People who shop by bicycle want a basket that rides behind the saddle, comes off the rack without tools and goes round the shop on the arm. We need a rear bicycle basket with a carrying handle, for 20,000 a year. It lives outdoors in rain and sun. A first-time user must find the release by eye, even after several summers. The handle must fall clear of the opening, to either side. Shopping should stand on a renewable material.

We are a wire-goods maker. We can't heat-treat a finished frame, and this product alone must pay for its new tools.

It fits an existing system rack: two side rails, 97 mm apart inside, and flush with them two square-edged cross members, 18 mm wide and 191 mm apart. Each cross member has two closed 7 mm holes running along the rack, 83 mm apart, with centres 7.5 mm below the platform.

| Need | Target or limit |
|---|---|
| Cargo, on the rack or by the handle | 10 kg; no lasting bend at 1.5 times |
| Volume below the rim | at least 18 litres |
| Size, handle down | 520 mm across the bicycle, 380 mm along it, 280 mm high |
| Mass | at most 2.0 kg |
| Gaps in the walls | stop an 80 mm ball |
| Held on the rack | 300 N upward, 150 N either way along; no free lift |
| Putting on | finds its place from 5 mm off centre; at most 80 N to push home or pull off |
| Release | one hand, at most 40 N and 15 mm of finger travel |
| Standing on the ground | rack fittings at least 5 mm clear |
| Works cost | at most 25 euros, tools included |

---

**What the loads come to**

Cargo is 100 N and the basket about 17 N, so the handle lifts 117 N, or 167 N at 1.5 times the cargo. The 150 N along the rack is 1.3 times the loaded weight, about twice what hard braking gives. A 300 N lift puts 75 N on each of four holding points.

**Decisions**

1. **The long side lies across the bicycle.** The rim is 453 x 329 mm on its centre line. Turned lengthwise, it would break the 380 mm limit.

2. **A small floor under flared walls.** Walls rising straight from the 360 x 236 mm base ring would hold about 14 litres. A floor as large as the rim gives the volume, but adds about 0.25 kg of floor and brings the basket close to 2.0 kg. So the ribs step out 17 mm at the floor, lean out and then rise straight to the rim: roughly 120,000 mm² x 104 mm plus 136,000 mm² x 68 mm, or 21.7 litres.

3. **Aluminium rod, 6 mm but 7 mm at the rim, used as welded.** Heat treatment is ruled out, so the frame is 6061-T4 with a yield of 110 MPa, and 95 to 105 MPa beside a weld. In a 6 mm rim I estimate 106 MPa beside the handle at 1.5 times the cargo, which is too much, so the rim is of 7 mm. Steel would need about 5 mm. Its rod would weigh 1.3 kg against 0.70 kg with the thicker rim, for a basket of about 2.4 kg.

4. **Twenty-two ribs.** Six stand on each long side and three on each short side, 56 mm apart, with one at each corner. Without the corner ribs their neighbours would stand 137 mm apart at the rim. With them the widest gap is 69 mm.

5. **Three bamboo slats.** Bamboo is renewable and hard. One full-width board would hold water and swell against the ribs. The slats are 79 mm wide with 4 mm gaps, and each is bolted on one line along its grain, so it can swell sideways. Two 25 x 3 mm straps and a 122 mm adapter plate carry them. A third of 150 N, spread over a strap's 230 mm, gives 50 x 230 / 8 / 29 = 50 MPa at its middle hole.

6. **Pegs that slide into the rack's holes.** Closed holes along the rack ask for a lengthwise slide, and then hold against lift and side load without friction. Four rigid pegs would be cheapest, but their noses forgive only about 1.8 mm. Instead each peg sits on a hook that gives way about 6 mm inward between the rails. An 8 mm rod joins a near and a far hook so that they turn together. Two springs of about 280 N mm on each rod push with 560 / 16 = 35 N, against 0.2 x 117 = 23 N of sliding friction, and so centre the basket.

7. **Pegs that pull the basket down.** A plain peg in a 7 mm hole would rattle. The pegs sit slightly short of their holes, so their bullet noses take up the play and squeeze four foam pads by 0.5 mm. At 30 N each that is 120 N, a little more than the loaded weight. Hard acetal skids cover the foam, so that the rack slides on them.

8. **A hump and a sprung step for loads along the rack.** The far housing's hump stops against one side of its cross member. The release lever's step springs out behind the other side, with 0.2 mm of play. The near hump stays 1 mm clear of its own member, so that the lever always snaps home. The lever's barrel lies only 0.5 mm from the level of the rack's edge: 150 N opens it with 75 N mm, while its spring holds with 16 x 13.1 = 210 N mm.

9. **A grey ASA lever among black parts.** Grey shows the hand where to press, and ASA stands up to sun where acetal chalks. It is weaker, so its side walls are 2.7 mm thick. Thicker ones would leave sink marks on the tab.

10. **A steel handle.** At 167 N a 10 mm handle of 6061-T4 would still reach about 116 MPa, and would leave only 1 mm of foam in a 12 mm grip. Cold-drawn C45 of 6 mm comes to about 540 of 565 MPa reckoned with square corners and rigid lugs. The round bends take off about 90 MPa and the rim's give adds some 50; if a test still shows a lasting bend, 7 mm rod would bring about 340 MPa. Nylon bushes and washers keep metal off its coat, and a wave washer at each pivot stops rattle. Shouldered rivets fix the room for that washer, however hard they are set.

11. **Wire feet, and two guards beside the tab.** The feet reach 38.9 mm below the base ring's centre line, and the hooks 31.7 mm. At its very tip the tab yields to about 12 N, so a knock there could free it and drop the load in traffic. A wire hoop on each side therefore reaches 27 mm down, just lower than the tab, and 11 mm farther out than its tip. The 31 mm between the hoops leave the tab open to a finger. They hang 8 mm inside the rails and, at platform level, 22 mm behind the latched cross member, of which the pegs need 12 mm to slide out. The cross member can't pass the guards, so it comes down on the tab itself, with 22 - 12 = 10 mm of room along the rack.

12. **Few moulds.** Both housings come from one mould, and so do both covers: the near cover is turned round to shut the unused way out for the lever. One skid fits all four places. This serves the cost limit.

**How each family is made**

- Rings, ribs, feet and guards: bent on a CNC wire bender. True arcs and straights; each ring is closed by a butt weld.
- Straps, plate and lugs: punched from strip, with holes at least two thicknesses from the edge.
- Frame: TIG welded in a jig, then powder coated before any wood or plastic goes on.
- Handle: bent, its ends flattened hot and pierced, and coated separately. The eye is 0.2 mm over its bush to leave room for the coat.
- Grip: extruded foam sleeve, slit lengthwise.
- Slats: routed from laminated board. One outer slat fits both sides.
- Housings, covers and hooks: moulded in 30% glass-filled nylon, with draft and thin, even walls. The lever and skids are moulded too.
- Pads: cut from foam sheet.
- Rods: cut, chamfered, cross drilled and anodised.
- Springs: coiled from stainless wire.
- Rivets: cold headed in stainless steel.
- Bought: M5 button screws, lock nuts and wide washers; flanged brass inserts; tapping screws; coiled pins; the handle's bushes and its nylon, wave and end washers.

**Order of assembly**

1. Weld straps, plate, ribs, feet and guards to the base ring, then the middle ring, the rim and the lugs. Coat the frame.
2. Fit each housing with inserts, pads, skids and hooks.
3. Press the near springs into their cradles and push the rods through. Slide on the far housing with its springs, and pin the hooks.
4. Add the lever, its return spring and the covers.
5. Screw this closed unit to the plate before the slats hide the screws. The screws clamp the plate on brass, not on plastic.
6. Bolt in the slats.
7. Glue on the grip, slip in the bushes and rivet the handle to its lugs.

**Check against the brief**

| Target | Verdict |
|---|---|
| 10 kg, 1.5 times | To be tested: the rim at about 106 x (6/7)³ = 67 MPa, against a yield of 95 to 105 MPa beside its welds, and the handle at no more than about 540 of 565 MPa. On the rack, the base ring beside the plate is still to be calculated |
| Volume | Met: 21.7 litres |
| Size | Met: 470 x 338 x 244 mm |
| Mass | Met: 1.75 kg |
| Wall gaps | Met: 69 mm |
| 300 N upward | Pegs met: 112 N x 6.25 mm / 26.6 mm³ = 26 MPa, or about 50 with the notch at the root, against some 100 for moist glass-filled nylon. Hooks, inserts and housings to be tested |
| 150 N along | To be tested. The lever's walls see about 20 MPa of ASA's 42, but the sharp corner under its step more: it needs a radius, which isn't in the model yet, and a sum of its own |
| No free lift | To be tested on a rack gauge |
| 5 mm off centre | Hook travel met: about 6 mm. Centring to be tested |
| 80 N on and off | To be tested; estimated at 60 N on and up to 57 N off |
| Release | One hand: to be tested with the guards on. Its palm, about 80 mm wide, can push on the two ribs above the tab, which span 56 + 6 = 62 mm. Its fingers, about 70 mm long, need some 29 mm down and 15 mm in to lift the tab, and one of them fits between the guards. Whether the hand can give up to 57 N that way is open. Travel met: 13.5 mm at the tip. Force to be tested: 23 N from the spring at the tab's root, plus friction |
| Ground clearance | Met: 7 mm, and nearly 6 mm with the hooks turned inward |
| Handle clear to either side | Met: it swings 183 degrees, from rim to rim |
| Release found by eye | To be tested with the guards on, also after exposure to sun |
| Renewable floor | Met: bamboo |
| Rain and sun | Not shown: the slats need an oil or varnish, which the model lacks, and then a weathering test together with the coated frame and handle |
| Cost | Not costed. Shared moulds, repeated ribs and the untreated frame serve it, but the sum, with all new tools on this product, is due before release |

Weak spots, which I accept unless marked open:

- Open: a well-rounded cross member would use up the lever's margin against opening, at a radius of about 210 / 150 - 0.5 = 0.9 mm. The buyer must tell us the rack's largest; beyond that the barrel has to move.
- An empty basket needs a hand's pressure of about 12 N to ride over the tab.
- The wave washers may take some set when the rivets are closed.
- Slight sink may show where the lever's walls meet the tab.
- Open: a thing slim enough to pass between the guards, or to come up close behind the cross member, can still press the tab and free the basket. A second catch or a closer guard has to prevent that.
- The basket must be set down within 10 mm along the rack, or its pegs or guards meet the cross member and it has to be shifted.

design.py (build123d, millimetres) builds the pieces and their assembly, and ends with product, the parts list, where each made piece names the folder of its shop programs. Its other words: bodies: what moves as one, the first standing still; joins: how the copies of a body hold; joints: a tree, each at 0 in the pose drawn; holds_by: the pair that keeps a setting, or hand, or load; lifted: off the floor for this move; flexible: thin and springy; stops: copies that meet at the end of a range; springs: their two ends; order: each copy with the way it comes from, and how far; show: about six seconds of the product at work; stands: false if it is held, hung or bolted down; mounted: what a wall, door or bench holds; in_place: wound, tied or threaded where it sits; carries: the load of its use; yearly: how many are made in a year; spec: the ratings, loads, sizes and flows of such a product. Part 1 of 2:

FILE: design.py
"""Rear bicycle basket with a bamboo floor and a slide-on rack adapter. It lies upside down, with the adapter on top."""
from math import acos, asin, atan2, cos, degrees, hypot, radians, sin, tan

from build123d import *


SIDES = (-1, 1)
DRAFT, PLAY = 1, 0.2  # of the mouldings
M5, M5_HOLE = 5, 5.5
COAT = 0.08  # of black powder
CARGO, OWN_WEIGHT, PULL_OFF, PUSH_OFF = 100, 17, 300, 150  # ratings in newtons

# Frame of round rod, sized on its centre line; the weld beads are not drawn
FRAME_ALLOY = "aluminium 6061-T4"  # bent as delivered, and used as welded
WIRE, RIM_WIRE = 6, 7  # the handle's lugs load the rim most
BASE_Z, MIDDLE_DROP, RIM_DROP = 205, 90, 182
BASE_L, BASE_W, BASE_R = 360, 236, 40
RIB_PITCH, LONG_RIBS, SHORT_RIBS, CORNER_ANGLE = 56, 6, 3, 37
RIB_KNEE, RIB_KNEE_R, RIB_BELLY_R, RIB_LEAN, CORNER_LEAN = 17, 12, 100, 14.5, 11.5
END_RIB_TILT = 0.55  # the end ribs of a long side stand where the wall rings begin to curve
FOOT_X, FOOT_L, FOOT_W, FOOT_H, FOOT_R, FOOT_LEAN = 111, 64, 31, 30, 14, 5
FOOT_TAIL_R = 9
GUARD_W, GUARD_H, GUARD_R, GUARD_LEAN = 19, 34, 9, 45  # they reach lower and farther out than the release tab


def flare(lean):
    """How far outside the base ring a wall ring lies on a rib of that lean."""
    return RIB_KNEE + MIDDLE_DROP * tan(radians(lean)) + WIRE / cos(radians(lean))


FLARE = flare(RIB_LEAN)
RING_L, RING_W, RING_R = BASE_L + 2 * FLARE, BASE_W + 2 * FLARE, 99
RIM_Z = BASE_Z - RIM_DROP

# Floor
STRAP_T, STRAP_L = 3, BASE_W - WIRE
FLOOR_STRAP_W, FLOOR_STRAP_X = 25, 128
PLATE_W, OPENING_W, OPENING_L, OPENING_R = 122, 61, 170, 3  # the ends of the opening lie under the housings
SLAT_L, SLAT_W, SLAT_T, SLAT_PITCH, SLAT_R, SLAT_CORNER_R, SLAT_EDGE = 368, 79, 7, 83, 5, 38, 1
RELIEF_W, RELIEF_DEPTH = 12, 3.5  # room for the heads of the mounting screws
FLOOR_Z = BASE_Z - STRAP_T
WASHER_D, WASHER_BORE, WASHER_T = 15, 5.3, 1.2  # DIN 9021 M5
FLOOR_SCREW_L, MOUNT_SCREW_L, NUT_AF = 20, 12, 8

# Handle
PIVOT_DROP, PIVOT_HOLE = 14, 5.5
PIVOT_WASHER_D, PIVOT_WASHER_T = 10, 1  # a wave washer presses the handle on a nylon one
BUSH_D, BUSH_BORE = 6.5, 5.1  # a flanged nylon bush in the eye keeps rivet and wave washer off the handle's coat
EYE_D = 6.7  # once coated, it takes the bush without squeezing it
WAVE_T, WAVE_H, WAVE_FREE = 0.5, 0.9, 1.5  # strip, fitted and free height; it is drawn free
WAVE_ROOM = WAVE_H + 4 * COAT  # with the coat on lug and handle
END_WASHER_D, END_WASHER_BORE, END_WASHER_T = 9, 3.2, 0.8  # DIN 9021 M3, riveted against the rivet's shoulder
LUG_W, LUG_T, LUG_END, LUG_R = 16, 2.5, 9, 2
HANDLE_FLAT, HANDLE_END = 22, 7.5
FLAT_T, FLAT_W, FLAT_RUN = 0.4 * WIRE, 1.96 * WIRE, 1.2 * WIRE
GRIP_D, GRIP_BORE, GRIP_WRAP = 12, 6.2, 19  # it runs so many degrees into each bend
GRIP_SLIT = 0.2  # the sleeve is slit along its length, laid round the finished handle and glued shut
PIVOT_Z = RIM_Z - PIVOT_DROP
LUG_X = RING_L / 2 + RIM_WIRE / 2
HANDLE_L = 2 * (LUG_X - PIVOT_WASHER_T - FLAT_T / 2)
HANDLE_REST = degrees(asin((PIVOT_DROP - RIM_WIRE / 2 - GRIP_D / 2) / (RING_W / 2)))  # the grip lies on the rim
RIVET_D, RIVET_HEAD_D, RIVET_HEAD_H, RIVET_RIM = 5, 9.5, 2.5, 0.8
STEM_D, TAIL_D, TAIL_H, LEAD_IN = 3, 4.8, 1, 0.3
SHOULDER_L = LUG_T + 2 * PIVOT_WASHER_T + FLAT_T + WAVE_ROOM
RIVET_GRIP = SHOULDER_L + END_WASHER_T

# The system rack has two side rails, 97 apart inside, and flush with them two square-sided cross members, each with two holes of 7 along the rack.
# The basket is pressed on the rails, and slid toward its tab: the hooks' four pegs enter the holes and draw it down on its pads, the far hump
# meets its cross member, and the tab snaps behind that. Pegs in closed holes take lift and side loads; hump and tab take the loads along the rack.
BAR_PITCH, BAR_W, HOLE_D, HOLE_SPAN, HOLE_DROP = 191, 18, 7, 83, 7.5  # the rack maker's own interface; the holes lie so far under the platform

# Adapter housing; heights from the plate
HOUSING_Y = (BAR_PITCH + 1) / 2  # the near hump stays clear of its cross member, so that the tab always snaps
HOUSING_L, HOUSING_W, HOUSING_R, HOUSING_EDGE, WALL = 117, 28, 5.5, 1, 2.2
DECK_X, DECK_Z, VALLEY_X, VALLEY_Z = 34, 19, 30.5, 15
HUMP_X, HUMP_SLOPE, HUMP_Z, SHELF_Y, SHELF_Z = 17.5, 16, 25, -2.5, DECK_Z
BEAD_PITCH, BEAD_WIDTHS, BEAD_END, BEAD_H = 4.2, (2.8, 3.6, 2.8), 5, 0.8
WINDOW_X, WINDOW_Y = (28, 43), (-11, 2)
PAD_X, PAD_Y, PAD_L, PAD_W, PAD_R, PAD_CORNER_R, PAD_T, PAD_SINK = 46, 7.5, 20.5, 9, 1.5, 3, 2, 2.2
SKID_T, SKID_EDGE, SKID_PLAY, PAD_FLOOR = 1.7, 0.7, 0.15, 1.1  # a hard skid lies on each pad, guided in its recess
SNAP_X, SNAP_L, SNAP_W, SNAP_T, BARB, BARB_L = -3.5, 3, 2.6, 0.8, 0.55, 1.2  # two legs keep it there, and let it sink
SNAP_SLOT = (SNAP_L + 2 * PLAY, SNAP_W + 2 * PLAY)
PAD_SQUEEZE, PAD_PRESS = 0.5, 30  # when latched, and the newtons that it takes: firm microcellular polyurethane, 0.18 MPa at 25%
SKID_Z = DECK_Z - PAD_SINK + PAD_T
RACK_Z = SKID_Z + SKID_T - PAD_SQUEEZE
MOUNT_X, MOUNT_BOSS, MOUNT_DEPTH = 52, 6.4, 15.5  # a blind boss under each pad
MOUNTS = [(s * MOUNT_X, PAD_Y) for s in SIDES]
INSERT_D, INSERT_L, FLANGE_D, FLANGE_T = 6.4, 9.5, 8, 1  # the screw clamps the plate on the insert's flange, and no plastic
DRAIN_X, DRAIN_W = 9, 4  # in use the hump hangs lowest, and drains through its step
ROD_X, ROD_Z, ROD_D, ROD_L, ROD_CHAMFER = 35.5, 9.5, 8, 2 * HOUSING_Y + HOUSING_W, 0.8
ROD_SEAT = ROD_D + 2 * PLAY  # so that the rods turn freely if the plate bows
ROOM_Y, ROOF_Z = HOUSING_W / 2 - WALL, SHELF_Z - WALL

# Cover
COVER_T, COVER_L, RIB_T = 2, 2 * (MOUNT_X - MOUNT_BOSS - PLAY), 2
BLANK_W, SPIGOT_H, THIN_WALL = 25, 2.5, 1.5
TAPPING_D, TAPPING_L, TAPPING_PILOT, TAPPING_HOLE, TAPPING_BOSS = 2.9, 9.5, 2.4, 3.2, 6.4
CUP_D, CUP_DEPTH = 6.2, 2.6  # sinks the screw's head
COVER_SCREWS = [(s * 16, 0) for s in SIDES]

# Hook, sized from its rod. It gives way inward between the rails, and its spring pushes the basket to the middle on its skids.
HOOK_T, HOOK_DRAFT, HUB_R = 12, 0.5, 6.3
HOOK_Y = (sum(WINDOW_Y) - HOOK_T) / 2
HEAD_AT, HEAD_R, HEAD_ARC = (6.5, 16), 6.2, (-45, 125)
HEAD_T, HEAD_FROM, HEAD_SLOPE = 7.5, 9.6, 15  # the head is thinner than hub and neck
NECK_BACK = ((0, 11), (-5.5, 2.5))
PEG_D, PEG_L, PEG_SHANK, PEG_TIP, PEG_ROOT = 6.5, 12.5, 6.5, 3.4, 0.5
LIFT_PLAY = (HOLE_D - PEG_D + PLAY + ROD_SEAT - ROD_D) / 2  # of peg, hub and rod
PEG_REACH = hypot(HOLE_SPAN / 2 - ROD_X, RACK_Z + HOLE_DROP - ROD_Z) - LIFT_PLAY  # short of its hole, so that the nose takes up the play and squeezes the pad
PEG_X = HOLE_SPAN / 2 + 0.5 - ROD_X  # its hole draws it in a little against the spring
PEG_AT = (PEG_X, (PEG_REACH ** 2 - PEG_X ** 2) ** 0.5)
PEG_CORE, PEG_CORE_L = 2.4, 15.5  # cores peg and head from the tip
HOOK_HOLLOW = ((1.4, 6.5), (4.6, 4.8), (5.3, 10.8), (8.6, 12.2), (8.6, 13.4), (2.6, 13.4))
ARM_ROOT, ARM_TIP, ARM_W, ARM_T = (-3, -2.4), (-12.5, -1.1), 4, 11.5
PIN_D, PIN_BORE, PIN_SEAT, PIN_L, PIN_LEAN = 3, 2.2, 3.1, 12, 30  # a light coiled pin: tight in the rod, snug in the hub
RECESS_W, RECESS_L = 5, 7


def swing(y, z, floor):
    """The angle through which a point beside and under an axis turns down to a floor."""
    return degrees(asin(floor / hypot(y, z)) - atan2(z, y))


FULL_SWING = swing(-ARM_TIP[0], -ARM_TIP[1], ROD_Z - COVER_T - ARM_W / 2)  # the arm meets the cover

# Release lever; its barrel turns in the hollow of the hump, level with the rack's edge, so that a push on the catch does not open it
TAB_W, TAB_L, TAB_R, TAB_Z, TAB_T, TAB_EDGE = 22, 22, 7, 26.5, 2, 0.8
TAB_Y, LEDGE_Y, LEDGE_Z = SHELF_Y + BAR_W + PLAY, HOUSING_W / 2 + PLAY, RACK_Z - 0.5
TAB_TIP_Z = LEDGE_Z  # the tab slopes away from its step; the cross member comes down on it between pegs and guards
LEAN = 0.2  # draft of its short upright faces
CHEEK_T = 2.7  # its two side walls carry a push on the catch; thicker ones would sink the tab
BARREL_Y, BARREL_Z, BARREL_R = -8.1, 19.5, 3.2
HEEL_Y, KEEL_Y, KEEL_Z, ELBOW = -1, 11, 7, (21, 17)
RELEASE = swing(KEEL_Y - BARREL_Y, BARREL_Z - KEEL_Z, BARREL_Z - COVER_T)  # the keel meets the cover, and the catch is clear of the rack

# Springs
RETURN_D, RETURN_WIRE, RETURN_COILS, RETURN_FREE, RETURN_Y = 14, 1.4, 2.5, 15.3, 5
RETURN_LEAN, RETURN_Z = RELEASE / 2, ROOF_Z - TAB_T  # it leans with the swing, and stands square on the lever at rest and when pressed
RETURN_L, SPIGOT_D = (RETURN_Z - COVER_T) / cos(radians(RETURN_LEAN)), RETURN_D - 2 * RETURN_WIRE - 2 * PLAY
SEAT_Y, SEAT_R = RETURN_Y - RETURN_L * sin(radians(RETURN_LEAN)), RETURN_D / 2 + PLAY
SEAT_RISE = SEAT_R * tan(radians(RETURN_LEAN))
COIL_WIRE, COIL_R, COIL_PITCH, COIL_TURNS, COIL_Y, COIL_PRELOAD, CRADLE_R = 1.6, 5.2, 1.65, 4, 10.6, 40, 6.4
LEG_AT = (MOUNT_X - MOUNT_BOSS - ROD_X - 0.45 * COIL_WIRE, -7)  # one leg on the housing's boss
FINGER_AT, FINGER_L, FINGER_R = (-6.2, -4.78), 10, 2.8  # and a finger under the hook's arm
LEG_L, FINGER_REACH = ((hypot(*at) ** 2 - COIL_R ** 2) ** 0.5 for at in (LEG_AT, FINGER_AT))
COIL_START, COIL_END = (degrees(atan2(z, x) + way * acos(COIL_R / hypot(x, z))) for (x, z), way in ((LEG_AT, 1), (FINGER_AT, -1)))
COIL_ANGLE = 360 * COIL_TURNS + (COIL_END - COIL_START) % 360


def polar(centre, radius, angle):
    return centre[0] + radius * cos(radians(angle)), centre[1] + radius * sin(radians(angle))


def rod(path, d=WIRE):
    with BuildPart() as piece:
        with BuildSketch(Plane(path @ 0, z_dir=path % 0)):
            Circle(d / 2)
        sweep(path=path)
    return piece.part


def ring(length, width, radius, d=WIRE):
    """Closed by a butt weld in the middle of the near side."""
    with BuildSketch() as plan:
        RectangleRounded(length, width, radius)
    return rod(plan.wire(), d)


def make_base_ring():
    return ring(BASE_L, BASE_W, BASE_R)


def make_wall_ring():
    return ring(RING_L, RING_W, RING_R)


def make_rim():
    return ring(RING_L, RING_W, RING_R, RIM_WIRE)


def rib_path(lean):
    belly = (flare(lean) - RIB_KNEE) / tan(radians(lean))
    with BuildLine(Plane.XZ) as path:
        FilletPolyline((WIRE / 2, 0), (RIB_KNEE, 0), (flare(lean), -belly), (flare(lean), RIM_WIRE / 2 - RIM_DROP), radius=[RIB_KNEE_R, RIB_BELLY_R])
    return path.wire()


def make_rib():
    return rod(rib_path(RIB_LEAN))


def make_corner_rib():
    return rod(rib_path(CORNER_LEAN))


def make_foot():
    with BuildLine(Plane.XZ) as path:
        FilletPolyline((-FOOT_L / 2, 0), (-FOOT_W / 2, 0), (-FOOT_W / 2, FOOT_H), (FOOT_W / 2, FOOT_H), (FOOT_W / 2, 0), (FOOT_L / 2, 0),
                       radius=[FOOT_TAIL_R, FOOT_R, FOOT_R, FOOT_TAIL_R])
    return rod(path.wire())


def make_guard():
    """A hoop beside the release tab takes the knocks, and leaves the tab open to a finger."""
    with BuildLine(Plane.XZ) as path:
        FilletPolyline((-GUARD_W / 2, WIRE / 2), (-GUARD_W / 2, GUARD_H), (GUARD_W / 2, GUARD_H), (GUARD_W / 2, WIRE / 2), radius=GUARD_R)
    return rod(path.wire())


STRAP_HOLES = [(0, i * SLAT_PITCH) for i in (-1, 0, 1)]
PLATE_HOLES = [(x, t * HOUSING_Y + y) for t in SIDES for x, y in MOUNTS]


def make_floor_strap():
    with BuildPart() as piece:
        with BuildSketch():
            Rectangle(FLOOR_STRAP_W, STRAP_L)
        extrude(amount=STRAP_T)
        with Locations(STRAP_HOLES):
            Hole(M5_HOLE / 2)
    return piece.part


def make_adapter_plate():
    with BuildPart() as piece:
        with BuildSketch():
            Rectangle(PLATE_W, STRAP_L)
            RectangleRounded(OPENING_W, OPENING_L, OPENING_R, mode=Mode.SUBTRACT)
        extrude(amount=STRAP_T)
        with Locations(PLATE_HOLES):
            Hole(M5_HOLE / 2)
    return piece.part


LUG_CORNERS = [(-LUG_W / 2, -LUG_END), (LUG_W / 2, -LUG_END), (LUG_W / 2, PIVOT_DROP + RIM_WIRE / 2), (-LUG_W / 2, PIVOT_DROP + RIM_WIRE / 2)]


def make_lug():
    with BuildPart() as piece:
        with BuildSketch() as outline:
            Polygon(*LUG_CORNERS, align=None)
            fillet(outline.vertices(), LUG_R)
            Circle(PIVOT_HOLE / 2, mode=Mode.SUBTRACT)
        extrude(amount=LUG_T)
    return piece.part


def make_handle():
    shank = HANDLE_END - HANDLE_FLAT - FLAT_RUN
    with BuildPart() as piece:
        with BuildLine() as path:
            FilletPolyline((-HANDLE_L / 2, shank), (-HANDLE_L / 2, -RING_W / 2), (HANDLE_L / 2, -RING_W / 2), (HANDLE_L / 2, shank), radius=RING_R)
        add(rod(path.wire()))
        for s in SIDES:
            end = Plane((s * HANDLE_L / 2, shank, 0), x_dir=(1, 0, 0), z_dir=(0, 1, 0))
            with BuildSketch(end):
                Circle(WIRE / 2)
            with BuildSketch(end.offset(FLAT_RUN)):
                Rectangle(FLAT_T, FLAT_W)
            loft()
            with BuildSketch(end.offset(FLAT_RUN)):
                Rectangle(FLAT_T, FLAT_W)
            extrude(amount=HANDLE_FLAT)
        with Locations(Plane.YZ):
            Hole(EYE_D / 2)
    return piece.part


def make_grip():
    straight = HANDLE_L / 2 - RING_R
    with BuildPart() as piece:
        with BuildLine() as line:
            Line((-straight, 0), (straight, 0))
            for s in SIDES:
                JernArc((s * straight, 0), (s, 0), RING_R, s * GRIP_WRAP)
        path = line.wire()
        with BuildSketch(Plane(path @ 0, x_dir=(0, 0, -1), z_dir=path % 0)):
            Circle(GRIP_D / 2)
            Circle(GRIP_BORE / 2, mode=Mode.SUBTRACT)
            Rectangle(GRIP_D, GRIP_SLIT, align=(Align.MIN, Align.CENTER), mode=Mode.SUBTRACT)
        sweep(path=path)
    return piece.part


def make_rivet():
    """As set: the shoulder fixes the length of the pivot, however hard the stem is riveted."""
    end = -RIVET_GRIP - TAIL_H
    with BuildPart() as piece:
        with BuildSketch(Plane.XZ):
            with BuildLine():
                Polyline((0, RIVET_HEAD_H), (0, end), (TAIL_D / 2, end), (TAIL_D / 2, -RIVET_GRIP), (STEM_D / 2, -RIVET_GRIP), (STEM_D / 2, -SHOULDER_L),
                         (RIVET_D / 2 - LEAD_IN, -SHOULDER_L), (RIVET_D / 2, LEAD_IN - SHOULDER_L), (RIVET_D / 2, 0), (RIVET_HEAD_D / 2, 0), (RIVET_HEAD_D / 2, RIVET_RIM))
                TangentArc((0, RIVET_HEAD_H), (RIVET_HEAD_D / 2, RIVET_RIM), tangent=(1, 0))
            make_face()
        revolve()
    return piece.part


SLAT_HOLES = [(s * FLOOR_STRAP_X, 0) for s in SIDES]
RELIEFS = [(s * MOUNT_X, HOUSING_Y - SLAT_PITCH) for s in SIDES]


def slat(corner, reliefs=()):
    with BuildPart() as piece:
        with BuildSketch() as plan:
            Rectangle(SLAT_L, SLAT_W)
            fillet(plan.vertices().group_by(Axis.Y)[-1], corner)
            fillet(plan.vertices().group_by(Axis.Y)[0], SLAT_R)
        extrude(amount=-SLAT_T)
        fillet(piece.edges().filter_by(Plane.XY), SLAT_EDGE)
        with Locations(SLAT_HOLES):
            Hole(M5_HOLE / 2)
        if reliefs:
            with BuildSketch(), Locations(reliefs):
                SlotCenterToCenter(2 * PAD_Y, RELIEF_W, rotation=90)
            extrude(amount=-RELIEF_DEPTH, mode=Mode.SUBTRACT)
    return piece.part


def make_centre_slat():
    return slat(SLAT_R)


def make_outer_slat():
    return slat(SLAT_CORNER_R, RELIEFS)


def housing_profile(top, inset):
    """Across the rack: a deck at each end, two valleys, and a hump that stops against the cross member."""
    half = [(HUMP_X - (top - VALLEY_Z) * tan(radians(HUMP_SLOPE)), top), (HUMP_X, VALLEY_Z), (VALLEY_X, VALLEY_Z), (DECK_X, DECK_Z), (HOUSING_L, DECK_Z), (HOUSING_L, -DECK_Z)]
    with BuildSketch() as profile:
        Polygon(*half[::-1], *[(-x, z) for x, z in half], align=None)
        fillet(profile.vertices().filter_by_position(Axis.X, -DECK_X, DECK_X), 2.5)
        if inset:
            offset(amount=-inset)
    return Plane.XZ * profile.face()


def housing_block(inset, edge):
    """The outside of a housing, or with an inset the inside. The hump steps down to a shelf."""
    step = Plane((0, SHELF_Y - inset, SHELF_Z), z_dir=(0, -1, -tan(radians(3 * DRAFT))))
    with BuildPart() as block:
        for top, side in ((HUMP_Z, Keep.TOP), (SHELF_Z, Keep.BOTTOM)):
            with BuildPart():
                extrude(housing_profile(top, inset), HOUSING_W, both=True)
                split(bisect_by=step, keep=side)
        with BuildSketch():
            RectangleRounded(HOUSING_L - 2 * inset, HOUSING_W - 2 * inset, HOUSING_R - inset)
        extrude(amount=HUMP_Z + 1, taper=DRAFT, mode=Mode.INTERSECT)
        sides = block.faces().filter_by(lambda f: f.bounding_box().min.Z < 1 < f.bounding_box().max.Z)
        fillet(sides.edges().filter_by(lambda e: e.bounding_box().min.Z > 1), edge)
    return block.part

def housing_room():
    """The hollow for lever, hubs and springs"""
    with BuildPart() as room:
        add(housing_block(WALL, WALL / 4))
        with BuildSketch(Plane.XZ), Locations([(s * ROD_X, ROD_Z) for s in SIDES]):
            Circle(CRADLE_R)  # cradles a spring until the rod is through
        extrude(amount=ROOM_Y - 2 * PLAY, both=True)
        with BuildSketch(), Locations([(s * (MOUNT_X + MOUNT_BOSS), PAD_Y + MOUNT_BOSS) for s in SIDES]):
            RectangleRounded(4 * MOUNT_BOSS, 4 * MOUNT_BOSS, MOUNT_BOSS - 1)
        extrude(amount=HUMP_Z, taper=-DRAFT / 2, mode=Mode.SUBTRACT)
        with BuildSketch(Plane.XY.offset(CUP_DEPTH + COVER_T)), Locations(COVER_SCREWS):
            Circle(TAPPING_BOSS / 2)
        extrude(amount=HUMP_Z, taper=-DRAFT / 2, mode=Mode.SUBTRACT)
        with BuildSketch(Plane.XY.offset(VALLEY_Z)), Locations([(s * (TAB_W + PLAY), BARREL_Y) for s in SIDES]):
            Rectangle(TAB_W, RIB_T)  # guides the ends of the lever's barrel
        extrude(amount=HUMP_Z, taper=-DRAFT / 2, mode=Mode.SUBTRACT)
        with BuildSketch(Plane.XY.offset(DECK_Z - PAD_SINK - PAD_FLOOR)), Locations([(s * PAD_X, PAD_Y) for s in SIDES]):
            Rectangle(PAD_L + 2 * WALL, PAD_W + 2 * WALL)  # the floor of a pad's recess
        extrude(amount=PAD_SINK + PAD_FLOOR, mode=Mode.SUBTRACT)
        with BuildSketch(), Locations(COVER_SCREWS):
            Circle(TAPPING_PILOT / 2)
        extrude(amount=VALLEY_Z - WALL)
        with BuildSketch(), Locations(MOUNTS):
            Circle(INSERT_D / 2)
        extrude(amount=MOUNT_DEPTH, taper=DRAFT / 2)
        with BuildSketch(), Locations(MOUNTS):
            Circle((FLANGE_D + PLAY) / 2)
        extrude(amount=FLANGE_T)
        with BuildSketch(), Locations((0, HOUSING_W / 2)):
            Rectangle(TAB_W + 4 * PLAY, 4 * WALL)  # way out for the lever; both housings come from one mould
        extrude(amount=ROOF_Z, taper=DRAFT)
        with BuildSketch(Plane.XY.offset(VALLEY_Z)), Locations([(s * DRAIN_X, SHELF_Y - WALL / 2) for s in SIDES]):
            Rectangle(DRAIN_W, 2 * WALL)
        extrude(amount=HUMP_Z - WALL - VALLEY_Z, taper=3 * DRAFT)
    return room.part


# Both outer corners are alike, so that one skid serves both sides
PAD_CORNERS = [(-PAD_L / 2, -PAD_W / 2, PAD_R), (PAD_L / 2, -PAD_W / 2, PAD_CORNER_R), (PAD_L / 2, PAD_W / 2, PAD_CORNER_R), (-PAD_L / 2, PAD_W / 2, PAD_R)]


def pad_outline(grow=0):
    with BuildSketch() as outline:
        with BuildLine():
            FilletPolyline([corner[:2] for corner in PAD_CORNERS], radius=[corner[2] for corner in PAD_CORNERS], close=True)
        make_face()
        if grow:
            offset(amount=grow)
    return outline.face()

def make_housing():
    with BuildPart() as piece:
        add(housing_block(0, HOUSING_EDGE))
        with BuildSketch(Plane.XY.offset(SHELF_Z)):
            for i, width in enumerate(BEAD_WIDTHS):
                SlotCenterPoint(((i - 1) * BEAD_PITCH, (SHELF_Y + BEAD_END - width) / 2), ((i - 1) * BEAD_PITCH, BEAD_END - width / 2), width)
        extrude(amount=BEAD_H, taper=15)
        add(housing_room(), mode=Mode.SUBTRACT)
        with BuildSketch(Plane.XY.offset(DECK_Z)), Locations([(s * sum(WINDOW_X) / 2, sum(WINDOW_Y) / 2) for s in SIDES]):
            Rectangle(WINDOW_X[1] - WINDOW_X[0], WINDOW_Y[1] - WINDOW_Y[0])
        extrude(amount=ROD_Z - DECK_Z, taper=DRAFT / 2, mode=Mode.SUBTRACT)
        with BuildSketch(Plane.XY.offset(DECK_Z)):
            with Locations((PAD_X, PAD_Y)):
                add(pad_outline(SKID_PLAY))
            mirror(about=Plane.YZ)
        extrude(amount=-PAD_SINK, mode=Mode.SUBTRACT)
        with BuildSketch(Plane.XY.offset(DECK_Z - PAD_SINK)), Locations([(s * (PAD_X + SNAP_X), PAD_Y) for s in SIDES]):
            Rectangle(*SNAP_SLOT)
        extrude(amount=-PAD_FLOOR, mode=Mode.SUBTRACT)
        with Locations(Plane.XZ), Locations([(s * ROD_X, ROD_Z) for s in SIDES]):
            Hole(ROD_SEAT / 2)
    return piece.part


def make_cover():
    """Its wall keeps the lever's barrel in the far hump. In the near housing it is turned round, and the wall shuts the lever's way out"""
    top = Plane.XY.offset(COVER_T)
    with BuildPart() as piece:
        with BuildSketch():
            RectangleRounded(COVER_L, 2 * (ROOM_Y - PLAY), 1)
        extrude(amount=COVER_T)
        with BuildSketch(top), Locations((0, 2 * PLAY - ROOM_Y)):
            Rectangle(BLANK_W, RIB_T, align=(Align.CENTER, Align.MIN))
        extrude(amount=ROOF_Z - PLAY - COVER_T, taper=DRAFT / 2)
        with BuildSketch(top), Locations(COVER_SCREWS):
            Circle(CUP_D / 2 + THIN_WALL)
        extrude(amount=CUP_DEPTH, taper=DRAFT)
        with BuildSketch(top), Locations((0, SEAT_Y)):
            Circle(SEAT_R - PLAY / 2)
        extrude(amount=SEAT_RISE, taper=DRAFT)
        with Locations((0, SEAT_Y, COVER_T)):
            add(over_seat(RETURN_LEAN), mode=Mode.SUBTRACT)
            add(spigot())
        with BuildSketch(), Locations(COVER_SCREWS):
            Circle(CUP_D / 2)
        extrude(amount=CUP_DEPTH, taper=DRAFT, mode=Mode.SUBTRACT)
        with Locations(COVER_SCREWS):
            Hole(TAPPING_HOLE / 2)
    return piece.part


def over_seat(lean):
    """The room over a sloping seat of the return spring."""
    with BuildPart() as room:
        Cylinder(SEAT_R, 2 * SPIGOT_H)
        split(bisect_by=Plane.XY.rotated((-lean, 0, 0)))
    return room.part


def spigot():
    """Holds an end of the return spring, and tapers as much as the spring leans."""
    root = Plane.XY.offset(-SEAT_RISE)
    with BuildPart() as seat:
        with BuildSketch(root):
            Circle(SPIGOT_D / 2)
        extrude(amount=SEAT_RISE + SPIGOT_H, taper=RETURN_LEAN)
        with BuildSketch(root):
            Circle(SPIGOT_D / 2 - THIN_WALL)
        extrude(amount=SEAT_RISE + SPIGOT_H, taper=-DRAFT, mode=Mode.SUBTRACT)
    return seat.part


def make_pad():
    """The cushion under a skid, drawn unsqueezed"""
    with BuildPart() as piece:
        with BuildSketch():
            add(pad_outline())
            with Locations((SNAP_X, 0)):
                RectangleRounded(*SNAP_SLOT, 0.5, mode=Mode.SUBTRACT)
        extrude(amount=-PAD_T)
    return piece.part


def make_skid():
    """The basket slides on it, and the cross member rides up its chamfer."""
    outside, catch = SNAP_W / 2, -PAD_T - PAD_FLOOR
    with BuildPart() as piece:
        extrude(pad_outline(), SKID_T)
        chamfer(piece.edges().group_by(Axis.Z)[-1], SKID_EDGE)
        with BuildSketch(Plane.YZ.offset(SNAP_X)):
            Polygon((outside - SNAP_T, 0), (outside - SNAP_T, catch - BARB_L), (outside, catch - BARB_L), (outside + BARB, catch), (outside, catch), (outside, 0), align=None)
            mirror(about=Plane.YZ)
        extrude(amount=SNAP_L / 2, both=True)
    return piece.part


def pin_seat(reach):
    """The cross pin's hole, and the recess round its end."""
    face = Plane((0, HOOK_T / 2, PIN_L / 2))
    with BuildPart() as seat:
        with BuildSketch(face):
            RectangleRounded(RECESS_W, RECESS_L, 0.5)
        extrude(amount=reach, taper=-2 * DRAFT)
        with BuildSketch(face):
            Circle(PIN_SEAT / 2)
        extrude(amount=-PIN_L - 1)
    return seat.part


def make_left_hook():
    """Its bullet-nosed peg slides into a hole of the rack's cross member. The cross pin lies along the piece's z."""
    chin, crown = (polar(HEAD_AT, HEAD_R, angle) for angle in HEAD_ARC)
    stop = (WINDOW_X[1] - ROD_X, DECK_Z - ROD_Z)  # meets the end of the window
    with BuildPart() as piece:
        with BuildSketch():
            with BuildLine():
                Polyline(crown, *NECK_BACK, (HUB_R - 0.3, 0), stop, chin)
                CenterArc(HEAD_AT, HEAD_R, HEAD_ARC[0], HEAD_ARC[1] - HEAD_ARC[0])
            make_face()
            Circle(HUB_R)
        extrude(amount=HOOK_T, taper=HOOK_DRAFT)
        with BuildSketch(Plane.XY.offset(HEAD_T)), Locations((0, HEAD_FROM)):
            Rectangle(6 * HEAD_R, 3 * HEAD_R, align=(Align.CENTER, Align.MIN))  # room for the cross member
        extrude(amount=HOOK_T - HEAD_T, taper=-HEAD_SLOPE, mode=Mode.SUBTRACT)
        with BuildSketch(Plane.XY.offset(HOOK_T)) as hollow:
            Polygon(*HOOK_HOLLOW, align=None)
            fillet(hollow.vertices(), 0.7)
        extrude(amount=WALL - HOOK_T, taper=HOOK_DRAFT, mode=Mode.SUBTRACT)
        with BuildSketch():
            SlotArc(Edge.make_line(ARM_ROOT, ARM_TIP), ARM_W)
        extrude(amount=ARM_T, taper=HOOK_DRAFT)
        with BuildSketch(Plane((*PEG_AT, HEAD_T), x_dir=(1, 0, 0), z_dir=(0, -1, 0))):
            with BuildLine():
                Polyline((PEG_TIP / 2, PEG_L), (0, PEG_L), (0, 0), (PEG_D / 2 + PEG_ROOT, 0))
                RadiusArc((PEG_D / 2 + PEG_ROOT, 0), (PEG_D / 2, PEG_ROOT), PEG_ROOT)
                shank = PolarLine((PEG_D / 2, PEG_ROOT), PEG_SHANK, 90 + DRAFT)
                TangentArc(shank @ 1, (PEG_TIP / 2, PEG_L), tangent=shank % 1)
            make_face()
        revolve(axis=Axis(PEG_AT, (0, 0, 1)))
        with BuildSketch(Plane.XY.offset(HEAD_T + PEG_L)), Locations(PEG_AT):
            Circle(PEG_CORE / 2)
        extrude(amount=-PEG_CORE_L, taper=HOOK_DRAFT, mode=Mode.SUBTRACT)
        with BuildSketch():
            Circle((ROD_D + PLAY) / 2)
        extrude(amount=HOOK_T, taper=-HOOK_DRAFT, mode=Mode.SUBTRACT)
    return Rot(0, -PIN_LEAN, 0) * Rot(-90, 0, 180) * piece.part - pin_seat(HUB_R)


def make_right_hook():
    return mirror(make_left_hook(), Plane.YZ)


ROD_HOLES = [s * HOUSING_Y + HOOK_Y + HOOK_T / 2 for s in SIDES]


def make_rod():
    with BuildPart() as piece:
        Cylinder(ROD_D / 2, ROD_L, rotation=(90, 0, 0))
        chamfer(piece.edges().filter_by(GeomType.CIRCLE), ROD_CHAMFER)
        with Locations([(0, y) for y in ROD_HOLES]):
            Hole(PIN_D / 2)
    return piece.part


LEVER_TOP = [(BARREL_Y - BARREL_R, BARREL_Z), (BARREL_Y + BARREL_R, BARREL_Z), (BARREL_Y + BARREL_R + LEAN, ROOF_Z), (LEDGE_Y, ROOF_Z), (LEDGE_Y + LEAN, LEDGE_Z),
             (TAB_Y, LEDGE_Z), (TAB_Y + LEAN, TAB_Z), (TAB_Y + TAB_L, TAB_TIP_Z)]
LEVER_UNDERSIDE = [(TAB_Y + TAB_L, TAB_TIP_Z - TAB_T), ELBOW, (KEEL_Y, KEEL_Z), (HEEL_Y, KEEL_Z), (BARREL_Y, BARREL_Z - BARREL_R)]


def lever_block(underside, inset=0, cheek=0):
    """The outside of the lever, or with an inset the inside."""
    with BuildPart() as block:
        with BuildSketch(Plane.YZ):
            Polygon(*(LEVER_TOP + underside)[::-1], align=None)
            with Locations((BARREL_Y, BARREL_Z)):
                Circle(BARREL_R)
            if inset:
                offset(amount=-inset)
        extrude(amount=TAB_W, both=True)
        with BuildSketch() as plan:
            Rectangle(TAB_W - 2 * cheek, 2 * (TAB_Y + TAB_L - inset))
            fillet(plan.vertices(), TAB_R - inset)
        extrude(amount=TAB_Z + 1, taper=DRAFT / 2, mode=Mode.INTERSECT)
    return block.part


def lever_room():
    """The spring's seat has two slopes: one is square to the spring at rest, the other when the tab is pressed."""
    with BuildPart() as room:
        add(lever_block([(TAB_Y + TAB_L, 0), (BARREL_Y - BARREL_R - 1, 0)], TAB_T, CHEEK_T))
        with Locations(Location((0, RETURN_Y, RETURN_Z), (180, 0, 0))):
            add([over_seat(s * RETURN_LEAN) for s in SIDES])
            add(spigot(), mode=Mode.SUBTRACT)
    return room.part


def make_release_lever():
    """The cross member comes down on the tab and presses it aside; as the basket slides home, the step springs out behind it. A finger on the tab frees it."""
    with BuildPart() as piece:
        add(lever_block(LEVER_UNDERSIDE))
        fillet(piece.faces().sort_by(Axis.Z)[-1].edges(), TAB_EDGE)
        add(lever_room(), mode=Mode.SUBTRACT)
    return piece.part


def make_return_spring():
    return washer(RETURN_D, RETURN_D - 2 * RETURN_WIRE, RETURN_L)


def hook_spring_path():
    """Wound about y, so that the hook winds it tighter as it gives way."""
    with BuildLine() as path:
        coil = Helix(COIL_PITCH, COIL_PITCH * COIL_ANGLE / 360, COIL_R)
        Line((COIL_R, -LEG_L), coil @ 0)
        corner = coil @ 1 + Vector(polar((0, 0), FINGER_REACH, COIL_ANGLE + 90))
        FilletPolyline(coil @ 1, corner, corner + Vector(0, 0, FINGER_L), radius=FINGER_R)
    return path.wire().moved(Rot(90, 0, COIL_START))


def make_right_spring():
    return rod(hook_spring_path(), COIL_WIRE)


def make_left_spring():
    return mirror(make_right_spring(), Plane.YZ)


def washer(outside, bore, thickness):
    with BuildPart() as piece:
        Cylinder(outside / 2, thickness, align=(Align.CENTER, Align.CENTER, Align.MIN))
        Hole(bore / 2)
    return piece.part


def make_floor_washer():
    return washer(WASHER_D, WASHER_BORE, WASHER_T)


def make_pivot_washer():
    return washer(PIVOT_WASHER_D, WASHER_BORE, PIVOT_WASHER_T)


def make_pivot_bush():
    with BuildPart() as piece:
        add(washer(BUSH_D, BUSH_BORE, PIVOT_WASHER_T + FLAT_T - PLAY))
        add(washer(PIVOT_WASHER_D, BUSH_BORE, PIVOT_WASHER_T))
    return piece.part


def make_wave_washer():
    """Bowed in one wave."""
    reach = END_WASHER_D / 2
    with BuildPart() as piece:
        with BuildSketch(Plane.XZ):
            with BuildLine():
                for z in (0, WAVE_T):
                    ThreePointArc((-reach, z), (0, z + WAVE_FREE - WAVE_T), (reach, z))
                for s in SIDES:
                    Line((s * reach, 0), (s * reach, WAVE_T))
            make_face()
        extrude(amount=reach, both=True)
        add(washer(END_WASHER_D - PLAY, WASHER_BORE, WAVE_FREE), mode=Mode.INTERSECT)
    return piece.part


def make_end_washer():
    return washer(END_WASHER_D, END_WASHER_BORE, END_WASHER_T)


def make_cross_pin():
    return washer(PIN_D, PIN_BORE, PIN_L)


def make_insert():
    """Its knurl, 7.1 across, is melted into the boss and is not drawn"""
    with BuildPart() as piece:
        add(washer(INSERT_D, M5, INSERT_L))
        add(washer(FLANGE_D, M5, FLANGE_T))
    return piece.part


def make_cover_screw():
    """Pan-head screw for plastics, 2.9"""
    with BuildPart() as piece:
        with BuildSketch(Plane.XZ):
            Polygon((0, -TAPPING_L), (0.3, -TAPPING_L), (TAPPING_D / 2, 2.3 - TAPPING_L), (TAPPING_D / 2, 0), (2.75, 0), (2.75, 1.4), (1.8, 2.4), (0, 2.4), align=None)
        revolve()
    return piece.part


def button_screw(length):
    """ISO 7380 M5"""
    with BuildPart() as piece:
        with BuildSketch(Plane.XZ):
            with BuildLine():
                Polyline((1.9, 2.75), (0, 2.75), (0, -length), (1.9, -length), (M5 / 2, 0.6 - length), (M5 / 2, 0), (4.75, 0), (4.75, 0.4))
                RadiusArc((4.75, 0.4), (1.9, 2.75), -5)
            make_face()
        revolve()
        with BuildSketch(Plane.XY.offset(2.75)):
            RegularPolygon(1.5, 6, major_radius=False)
        extrude(amount=-1.6, mode=Mode.SUBTRACT)
    return piece.part


def make_floor_screw():
    return button_screw(FLOOR_SCREW_L)


def make_mounting_screw():
    return button_screw(MOUNT_SCREW_L)


def make_lock_nut():
    """ISO 7040 M5"""
    with BuildPart() as piece:
        with BuildSketch(Plane.XZ):
            Polygon((M5 / 2, 0), (4, 0), (4.7, 0.5), (4.7, 4.2), (4, 4.7), (3.75, 4.7), (3.75, 5.6), (3.2, 6.2), (M5 / 2, 6.2), align=None)
        revolve()
        with BuildSketch():
            RegularPolygon(NUT_AF / 2, 6, major_radius=False)
        extrude(amount=6.2, mode=Mode.INTERSECT)
    return piece.part


TILTED = Location((FLARE, 0, 0), (0, END_RIB_TILT, 0)) * Pos(-FLARE, 0, 0)
RIB_PLACES = [Location(((i - (LONG_RIBS - 1) / 2) * RIB_PITCH, s * BASE_W / 2, BASE_Z), (0, 0, s * 90)) * (Pos() if 0 < i < LONG_RIBS - 1 else TILTED)
              for s in SIDES for i in range(LONG_RIBS)]
RIB_PLACES += [Location((s * BASE_L / 2, (i - (SHORT_RIBS - 1) / 2) * RIB_PITCH, BASE_Z), (0, 0, 90 - s * 90)) for s in SIDES for i in range(SHORT_RIBS)]
CORNER_PLACES = [Location((s * (BASE_L / 2 - BASE_R), t * (BASE_W / 2 - BASE_R), BASE_Z), (0, 0, t * (90 - s * (90 - CORNER_ANGLE)))) * Pos(BASE_R, 0, 0)
                 for t in SIDES for s in SIDES]
FOOT_PLACES = [Location((s * FOOT_X, t * BASE_W / 2, BASE_Z), (t * FOOT_LEAN, 0, 0)) * Pos(0, 0, WIRE) for t in SIDES for s in SIDES]
GUARD_PLACES = [Location((s * RIB_PITCH / 2, BASE_W / 2, BASE_Z), (-GUARD_LEAN, 0, 0)) for s in SIDES]  # astride the ribs next to the tab
PIVOTS = [Location(Plane((s * LUG_X, 0, PIVOT_Z), x_dir=(0, s, 0), z_dir=(s, 0, 0))) for s in SIDES]
FOLDED = Location((0, 0, PIVOT_Z), (-HANDLE_REST, 0, 0))
BOLTS = [Pos(s * FLOOR_STRAP_X, y, BASE_Z) for s in SIDES for _, y in STRAP_HOLES]
HOUSINGS = [Pos(0, t * HOUSING_Y, BASE_Z) for t in SIDES]
NEAR, FAR = HOUSINGS
PAD_PLACES = [place * Location((s * PAD_X, PAD_Y, SKID_Z), (0, 0, 90 - s * 90)) for place in HOUSINGS for s in SIDES]
INSIDE_HANDLE = -PIVOT_WASHER_T - FLAT_T - PIVOT_WASHER_T
SHAFTS = [Location((s * ROD_X, 0, BASE_Z + ROD_Z), (0, -s * PIN_LEAN, 0)) for s in SIDES]

if __name__ == "__main__":
    rib, corner_rib, foot, guard, lug = make_rib(), make_corner_rib(), make_foot(), make_guard(), make_lug()
    floor_strap, outer_slat = make_floor_strap(), make_outer_slat()
    housing, cover, pad, shaft, left_hook, right_hook = make_housing(), make_cover(), make_pad(), make_rod(), make_left_hook(), make_right_hook()
    floor_screw, mounting_screw, nut, floor_washer = make_floor_screw(), make_mounting_screw(), make_lock_nut(), make_floor_washer()
    skid, left_spring, right_spring = make_skid(), make_left_spring(), make_right_spring()
    pin, insert, cover_screw, bush = make_cross_pin(), make_insert(), make_cover_screw(), make_pivot_bush()
    rivet, pivot_washer, wave_washer, end_washer = make_rivet(), make_pivot_washer(), make_wave_washer(), make_end_washer()

    assembly = Compound(children=[
        Location((0, 0, BASE_Z)) * make_base_ring(),  # Base ring-1
        Location((0, 0, BASE_Z - MIDDLE_DROP)) * make_wall_ring(),  # Wall ring-1

        Location((0, 0, RIM_Z)) * make_rim(),  # Rim-1
        *[place * rib for place in RIB_PLACES],  # Rib
        *[place * corner_rib for place in CORNER_PLACES],  # Corner rib
        *[place * foot for place in FOOT_PLACES],  # Foot
        *[place * guard for place in GUARD_PLACES],  # Guard
        *[Pos(s * FLOOR_STRAP_X, 0, FLOOR_Z) * floor_strap for s in SIDES],  # Floor strap
        Location((0, 0, FLOOR_Z)) * make_adapter_plate(),  # Adapter plate-1
        *[place * lug for place in PIVOTS],  # Lug
        FOLDED * make_handle(),  # Handle-1
        FOLDED * Pos(0, -RING_W / 2, 0) * make_grip(),  # Grip-1
        *[place * Pos(0, 0, -PIVOT_WASHER_T) * pivot_washer for place in PIVOTS],  # Pivot washer
        *[place * Pos(0, 0, INSIDE_HANDLE) * bush for place in PIVOTS],  # Pivot bush
        *[place * Pos(0, 0, INSIDE_HANDLE - WAVE_ROOM) * wave_washer for place in PIVOTS],  # Wave washer
        *[place * Pos(0, 0, LUG_T - RIVET_GRIP) * end_washer for place in PIVOTS],  # End washer
        *[place * Pos(0, 0, LUG_T) * rivet for place in PIVOTS],  # Rivet
        Location((0, 0, FLOOR_Z)) * make_centre_slat(),  # Centre slat-1
        *[Location((0, s * SLAT_PITCH, FLOOR_Z), (0, 0, 90 - s * 90)) * outer_slat for s in SIDES],  # Outer slat
        *[place * Location((0, 0, -STRAP_T - SLAT_T), (180, 0, 0)) * floor_screw for place in BOLTS],  # Floor screw
        *[place * floor_washer for place in BOLTS],  # Floor washer
        *[place * Pos(0, 0, WASHER_T) * nut for place in BOLTS],  # Floor nut
        *[place * housing for place in HOUSINGS],  # Housing
        NEAR * Rot(0, 0, 180) * cover,  # Cover-1
        FAR * cover,  # Cover-2
        *[place * Location((x, y, CUP_DEPTH), (180, 0, 0)) * cover_screw for place in HOUSINGS for x, y in COVER_SCREWS],  # Cover screw
        *[place * pad for place in PAD_PLACES],  # Pad
        *[place * skid for place in PAD_PLACES],  # Skid
        *[place * Pos(x, y) * insert for place in HOUSINGS for x, y in MOUNTS],  # Insert
        *[place * Location((x, y, -STRAP_T), (180, 0, 0)) * mounting_screw for place in HOUSINGS for x, y in MOUNTS],  # Mounting screw
        *[place * shaft for place in SHAFTS],  # Rod
        *[SHAFTS[0] * Pos(0, t * HOUSING_Y + HOOK_Y, 0) * left_hook for t in SIDES],  # Left hook
        *[SHAFTS[1] * Pos(0, t * HOUSING_Y + HOOK_Y, 0) * right_hook for t in SIDES],  # Right hook
        *[place * Pos(0, y, -PIN_L / 2) * pin for place in SHAFTS for y in ROD_HOLES],  # Cross pin
        *[place * Pos(-ROD_X, COIL_Y, ROD_Z) * left_spring for place in HOUSINGS],  # Left spring
        *[place * Pos(ROD_X, COIL_Y, ROD_Z) * right_spring for place in HOUSINGS],  # Right spring
        FAR * make_release_lever(),  # Release lever-1
        FAR * Location((0, SEAT_Y, COVER_T), (-RETURN_LEAN, 0, 0)) * make_return_spring(),  # Return spring-1
    ])


def copies(name, *numbers):
    return [f"{name}-{n}" for n in numbers]


def made(name, material, finish, **words):
    return {name: {"folder": name.lower().replace(" ", "_"), "material": material, "finish": finish, **words}}


def put(names, way, travel):
    return {"put": names, "from": way, "travel": travel}


def swing_in(number):
    """Each hook goes through its window arm first, and is then turned upright."""
    return [{**put([f"{name}-{number}"], UP, 30), "turn": {"at": [s * (WINDOW_X[0] + 1), 0, BASE_Z + VALLEY_Z - 2], "axis": [0, -s, 0], "angle": 65}}
            for s, name in zip(SIDES, ("Left hook", "Right hook"))]


UP, DOWN, FRONT, BACK = [0, 0, 1], [0, 0, -1], [0, -1, 0], [0, 1, 0]
BLACK_COAT, BLACK_PLASTIC = "#2b292c paint", "#38363a plastic"
RIBS = copies("Rib", *range(1, len(RIB_PLACES) + 1)) + copies("Corner rib", 1, 2, 3, 4)
STRAPS, FEET, GUARDS = copies("Floor strap", 1, 2) + ["Adapter plate-1"], copies("Foot", 1, 2, 3, 4), copies("Guard", 1, 2)
SLATS, SIX, FOUR = ["Centre slat-1", *copies("Outer slat", 1, 2)], range(1, 7), range(1, 5)
HOOK_SIDES = list(zip(SIDES, ("left hooks", "right hooks"), ("Left", "Right")))
LEG_TIP, FINGER_TIP = (hook_spring_path() @ end + Vector(ROD_X, COIL_Y, BASE_Z + ROD_Z) for end in (0, 1))

product = {
    "name": "Rear bicycle basket with bamboo floor and rack adapter",
    "yearly": 20000,
    "pieces": {
        **made("Base ring", FRAME_ALLOY, BLACK_COAT),
        **made("Wall ring", FRAME_ALLOY, BLACK_COAT),
        **made("Rim", FRAME_ALLOY, BLACK_COAT),
        **made("Rib", FRAME_ALLOY, BLACK_COAT),
        **made("Corner rib", FRAME_ALLOY, BLACK_COAT),
        **made("Foot", FRAME_ALLOY, BLACK_COAT),
        **made("Guard", FRAME_ALLOY, BLACK_COAT),
        **made("Floor strap", FRAME_ALLOY, BLACK_COAT),
        **made("Adapter plate", FRAME_ALLOY, BLACK_COAT),
        **made("Lug", FRAME_ALLOY, BLACK_COAT),
        **made("Handle", "steel C45", BLACK_COAT),
        **made("Grip", "foam", "black rubber"),
        **made("Rivet", "stainless steel 304", "stainless steel", set=True),
        **made("Centre slat", "bamboo", "#dca46a bamboo"),
        **made("Outer slat", "bamboo", "#dca46a bamboo"),
        **made("Housing", "PA6-GF30", BLACK_PLASTIC),
        **made("Cover", "PA6-GF30", BLACK_PLASTIC),
        **made("Pad", "foam", "black rubber"),
        **made("Skid", "acetal (POM)", BLACK_PLASTIC),
        **made("Rod", "aluminium 6061-T6", "black anodised"),
        **made("Left hook", "PA6-GF30", BLACK_PLASTIC),
        **made("Right hook", "PA6-GF30", BLACK_PLASTIC),
        **made("Release lever", "ASA", "#55555e plastic"),  # its grey tab stands out in the sun
        **made("Left spring", "stainless spring steel 301", "stainless steel"),
        **made("Right spring", "stainless spring steel 301", "stainless steel"),
        **made("Return spring", "stainless steel 304", "stainless steel"),
        "Floor screw": {"bought": f"ISO7380 M5x{FLOOR_SCREW_L}", "finish": "stainless steel"},
        "Floor washer": {"bought": "DIN9021 M5 wide washer", "material": "stainless steel 304", "finish": "stainless steel"},
        "Floor nut": {"bought": "ISO7040 M5", "finish": "stainless steel"},
        "Mounting screw": {"bought": f"ISO7380 M5x{MOUNT_SCREW_L}", "finish": "stainless steel"},  # with a locking patch
        "Insert": {"bought": f"flanged heat-set insert M5x{INSERT_L}", "material": "brass C360", "finish": "brass",
                   "threads": [{"male": False, "d": M5, "pitch": 0.8, "from": [0, 0, 0], "to": [0, 0, INSERT_L]}]},
        "Cover screw": {"bought": f"TAPPING {TAPPING_D}x{TAPPING_L}", "finish": "stainless steel"},
        "Cross pin": {"bought": f"ISO8751 coiled spring pin {PIN_D}x{PIN_L}", "material": "stainless spring steel 301", "finish": "stainless steel"},
        "Pivot washer": {"bought": "NYLON M5", "finish": "black plastic"},
        "Pivot bush": {"bought": f"flanged nylon bush {RIVET_D}x{BUSH_D}", "material": "PA6", "finish": "black plastic"},
        "Wave washer": {"bought": f"curved spring washer M5, {WAVE_T} thick, {WAVE_FREE} high", "flexible": True, "material": "stainless spring steel 301", "finish": "stainless steel"},
        "End washer": {"bought": "DIN9021 M3 wide washer", "material": "stainless steel 304", "finish": "stainless steel"},
    },
    "bodies": {
        "frame": ["Base ring-1"],
        "handle": ["Handle-1", "Grip-1", *copies("Pivot bush", 1, 2)],
        "lever": ["Release lever-1"],
        "left hooks": ["Rod-1", *copies("Left hook", 1, 2), *copies("Cross pin", 1, 2)],
        "right hooks": ["Rod-2", *copies("Right hook", 1, 2), *copies("Cross pin", 3, 4)],
    },
    "joins": [
        # TIG welds, the straps and the plate across their whole ends; each ring is also butt welded to itself, which a join cannot say
        *[[name, "Base ring-1", "weld"] for name in STRAPS + FEET + GUARDS + RIBS],
        *[[name, hoop, "weld"] for name in RIBS for hoop in ("Wall ring-1", "Rim-1")],
        *[[name, "Rim-1", "weld"] for name in copies("Lug", 1, 2)],
        *[[f"Rivet-{n}", f"End washer-{n}", "stake"] for n in (1, 2)],
        ["Grip-1", "Handle-1", "glue"],
        *[[f"Insert-{n}", f"Housing-{(n + 1) // 2}", "press"] for n in FOUR],  # pressed in hot
        *[[f"Pad-{n}", f"Housing-{(n + 1) // 2}", "glue"] for n in FOUR],  # self-adhesive
        *[[f"Skid-{n}", f"Housing-{(n + 1) // 2}", "snap"] for n in FOUR],
        *[[f"Cross pin-{n}", f"Rod-{(n + 1) // 2}", "press"] for n in FOUR],
    ],
    "joints": [
        {"name": "handle", "type": "hinge", "on": "frame", "moves": "handle", "at": [0, 0, PIVOT_Z], "axis": [1, 0, 0], "range": [0, 180 + 2 * HANDLE_REST],
         "holds_by": ["Wave washer-1", "Pivot bush-1"], "lifted": True},
        {"name": "release", "type": "hinge", "on": "frame", "moves": "lever", "at": [0, HOUSING_Y + BARREL_Y, BASE_Z + BARREL_Z], "axis": [-1, 0, 0], "range": [0, RELEASE]},
        *[{"name": body, "type": "hinge", "on": "frame", "moves": body, "at": [s * ROD_X, 0, BASE_Z + ROD_Z], "axis": [0, -s, 0], "range": [0, FULL_SWING]} for s, body, _ in HOOK_SIDES],
    ],
    "stops": [
        *[{"joint": "handle", "at": end, "between": ["Grip-1", "Rim-1"]} for end in (0, 180 + 2 * HANDLE_REST)],
        *[{"joint": body, "at": 0, "between": [f"{hand} hook-1", "Housing-1"]} for _, body, hand in HOOK_SIDES],
        *[{"joint": body, "at": FULL_SWING, "between": [f"{hand} hook-1", "Cover-1"]} for _, body, hand in HOOK_SIDES],
        {"joint": "release", "at": 0, "between": ["Release lever-1", "Housing-2"]},
        {"joint": "release", "at": RELEASE, "between": ["Release lever-1", "Cover-2"]},
    ],
    "springs": [
        {"copy": "Return spring-1", "from": ["frame", [0, HOUSING_Y + SEAT_Y, BASE_Z + COVER_T]], "to": ["lever", [0, HOUSING_Y + RETURN_Y, BASE_Z + RETURN_Z]]},
        *[{"copy": f"{hand} spring-{n}", "from": ["frame", [s * LEG_TIP.X, t * HOUSING_Y + LEG_TIP.Y, LEG_TIP.Z]],
           "to": [body, [s * FINGER_TIP.X, t * HOUSING_Y + FINGER_TIP.Y, FINGER_TIP.Z]]} for s, body, hand in HOOK_SIDES for t, n in zip(SIDES, (1, 2))],
    ],
    "order": [
        {"put": ["Base ring-1"]},
        put(STRAPS, DOWN, 10),
        put(RIBS, DOWN, 20),
        put(FEET + GUARDS, UP, 20),
        put(["Wall ring-1"], UP, 140),
        put(["Rim-1"], DOWN, 20),
        put(copies("Lug", 1, 2), DOWN, 30),
        {"group": "far block", "steps": [{"put": ["Housing-2"]}, put(copies("Insert", 3, 4), DOWN, 15),
                                         *[put(copies(name, 3, 4), UP, 10) for name in ("Pad", "Skid")],
                                         *swing_in(2), put(["Left spring-2", "Right spring-2"], DOWN, 20)]},
        {"group": "adapter", "steps": [
            {"put": ["Housing-1"]},
            put(copies("Insert", 1, 2), DOWN, 15),
            *[put(copies(name, 1, 2), UP, 10) for name in ("Pad", "Skid")],
            *swing_in(1),
            # Each spring winds itself up between boss and arm as it is pressed into its cradle, and its rod then keeps it there
            *[step for n, hand in ((1, "Left"), (2, "Right")) for step in (put([f"{hand} spring-1"], DOWN, 20), put([f"Rod-{n}"], BACK, 40))],
            put(["@far block"], BACK, 40),
            *[put(copies("Cross pin", n, n + 1), [-s * tan(radians(PIN_LEAN)), 0, 1], 30) for s, n in zip(SIDES, (1, 3))],
            put(["Release lever-1"], DOWN, 30),
            put(["Return spring-1"], DOWN, 20),
            put(copies("Cover", 1, 2), DOWN, 20),
            put(copies("Cover screw", *FOUR), DOWN, 15)]},
        put(["@adapter"], UP, 50),
        put(copies("Mounting screw", *FOUR), DOWN, 25),
        put(SLATS, DOWN, 200),
        put(copies("Floor screw", *SIX), DOWN, 25),
        put(copies("Floor washer", *SIX), UP, 15),
        put(copies("Floor nut", *SIX), UP, 15),
        {"group": "carrying handle", "steps": [{"put": ["Handle-1"]}, {"put": ["Grip-1"], "in_place": "opened"},
                                               *[put([f"Pivot bush-{n}"], [-s, 0, 0], 10) for s, n in zip(SIDES, (1, 2))]]},
        put(["@carrying handle"], DOWN, 30),
        put(copies("Pivot washer", 1, 2) + copies("End washer", 1, 2), DOWN, 20),
        put(copies("Wave washer", 1, 2), DOWN, 20),
        *[put([f"Rivet-{n}"], [s, 0, 0], 15) for s, n in zip(SIDES, (1, 2))],
    ],
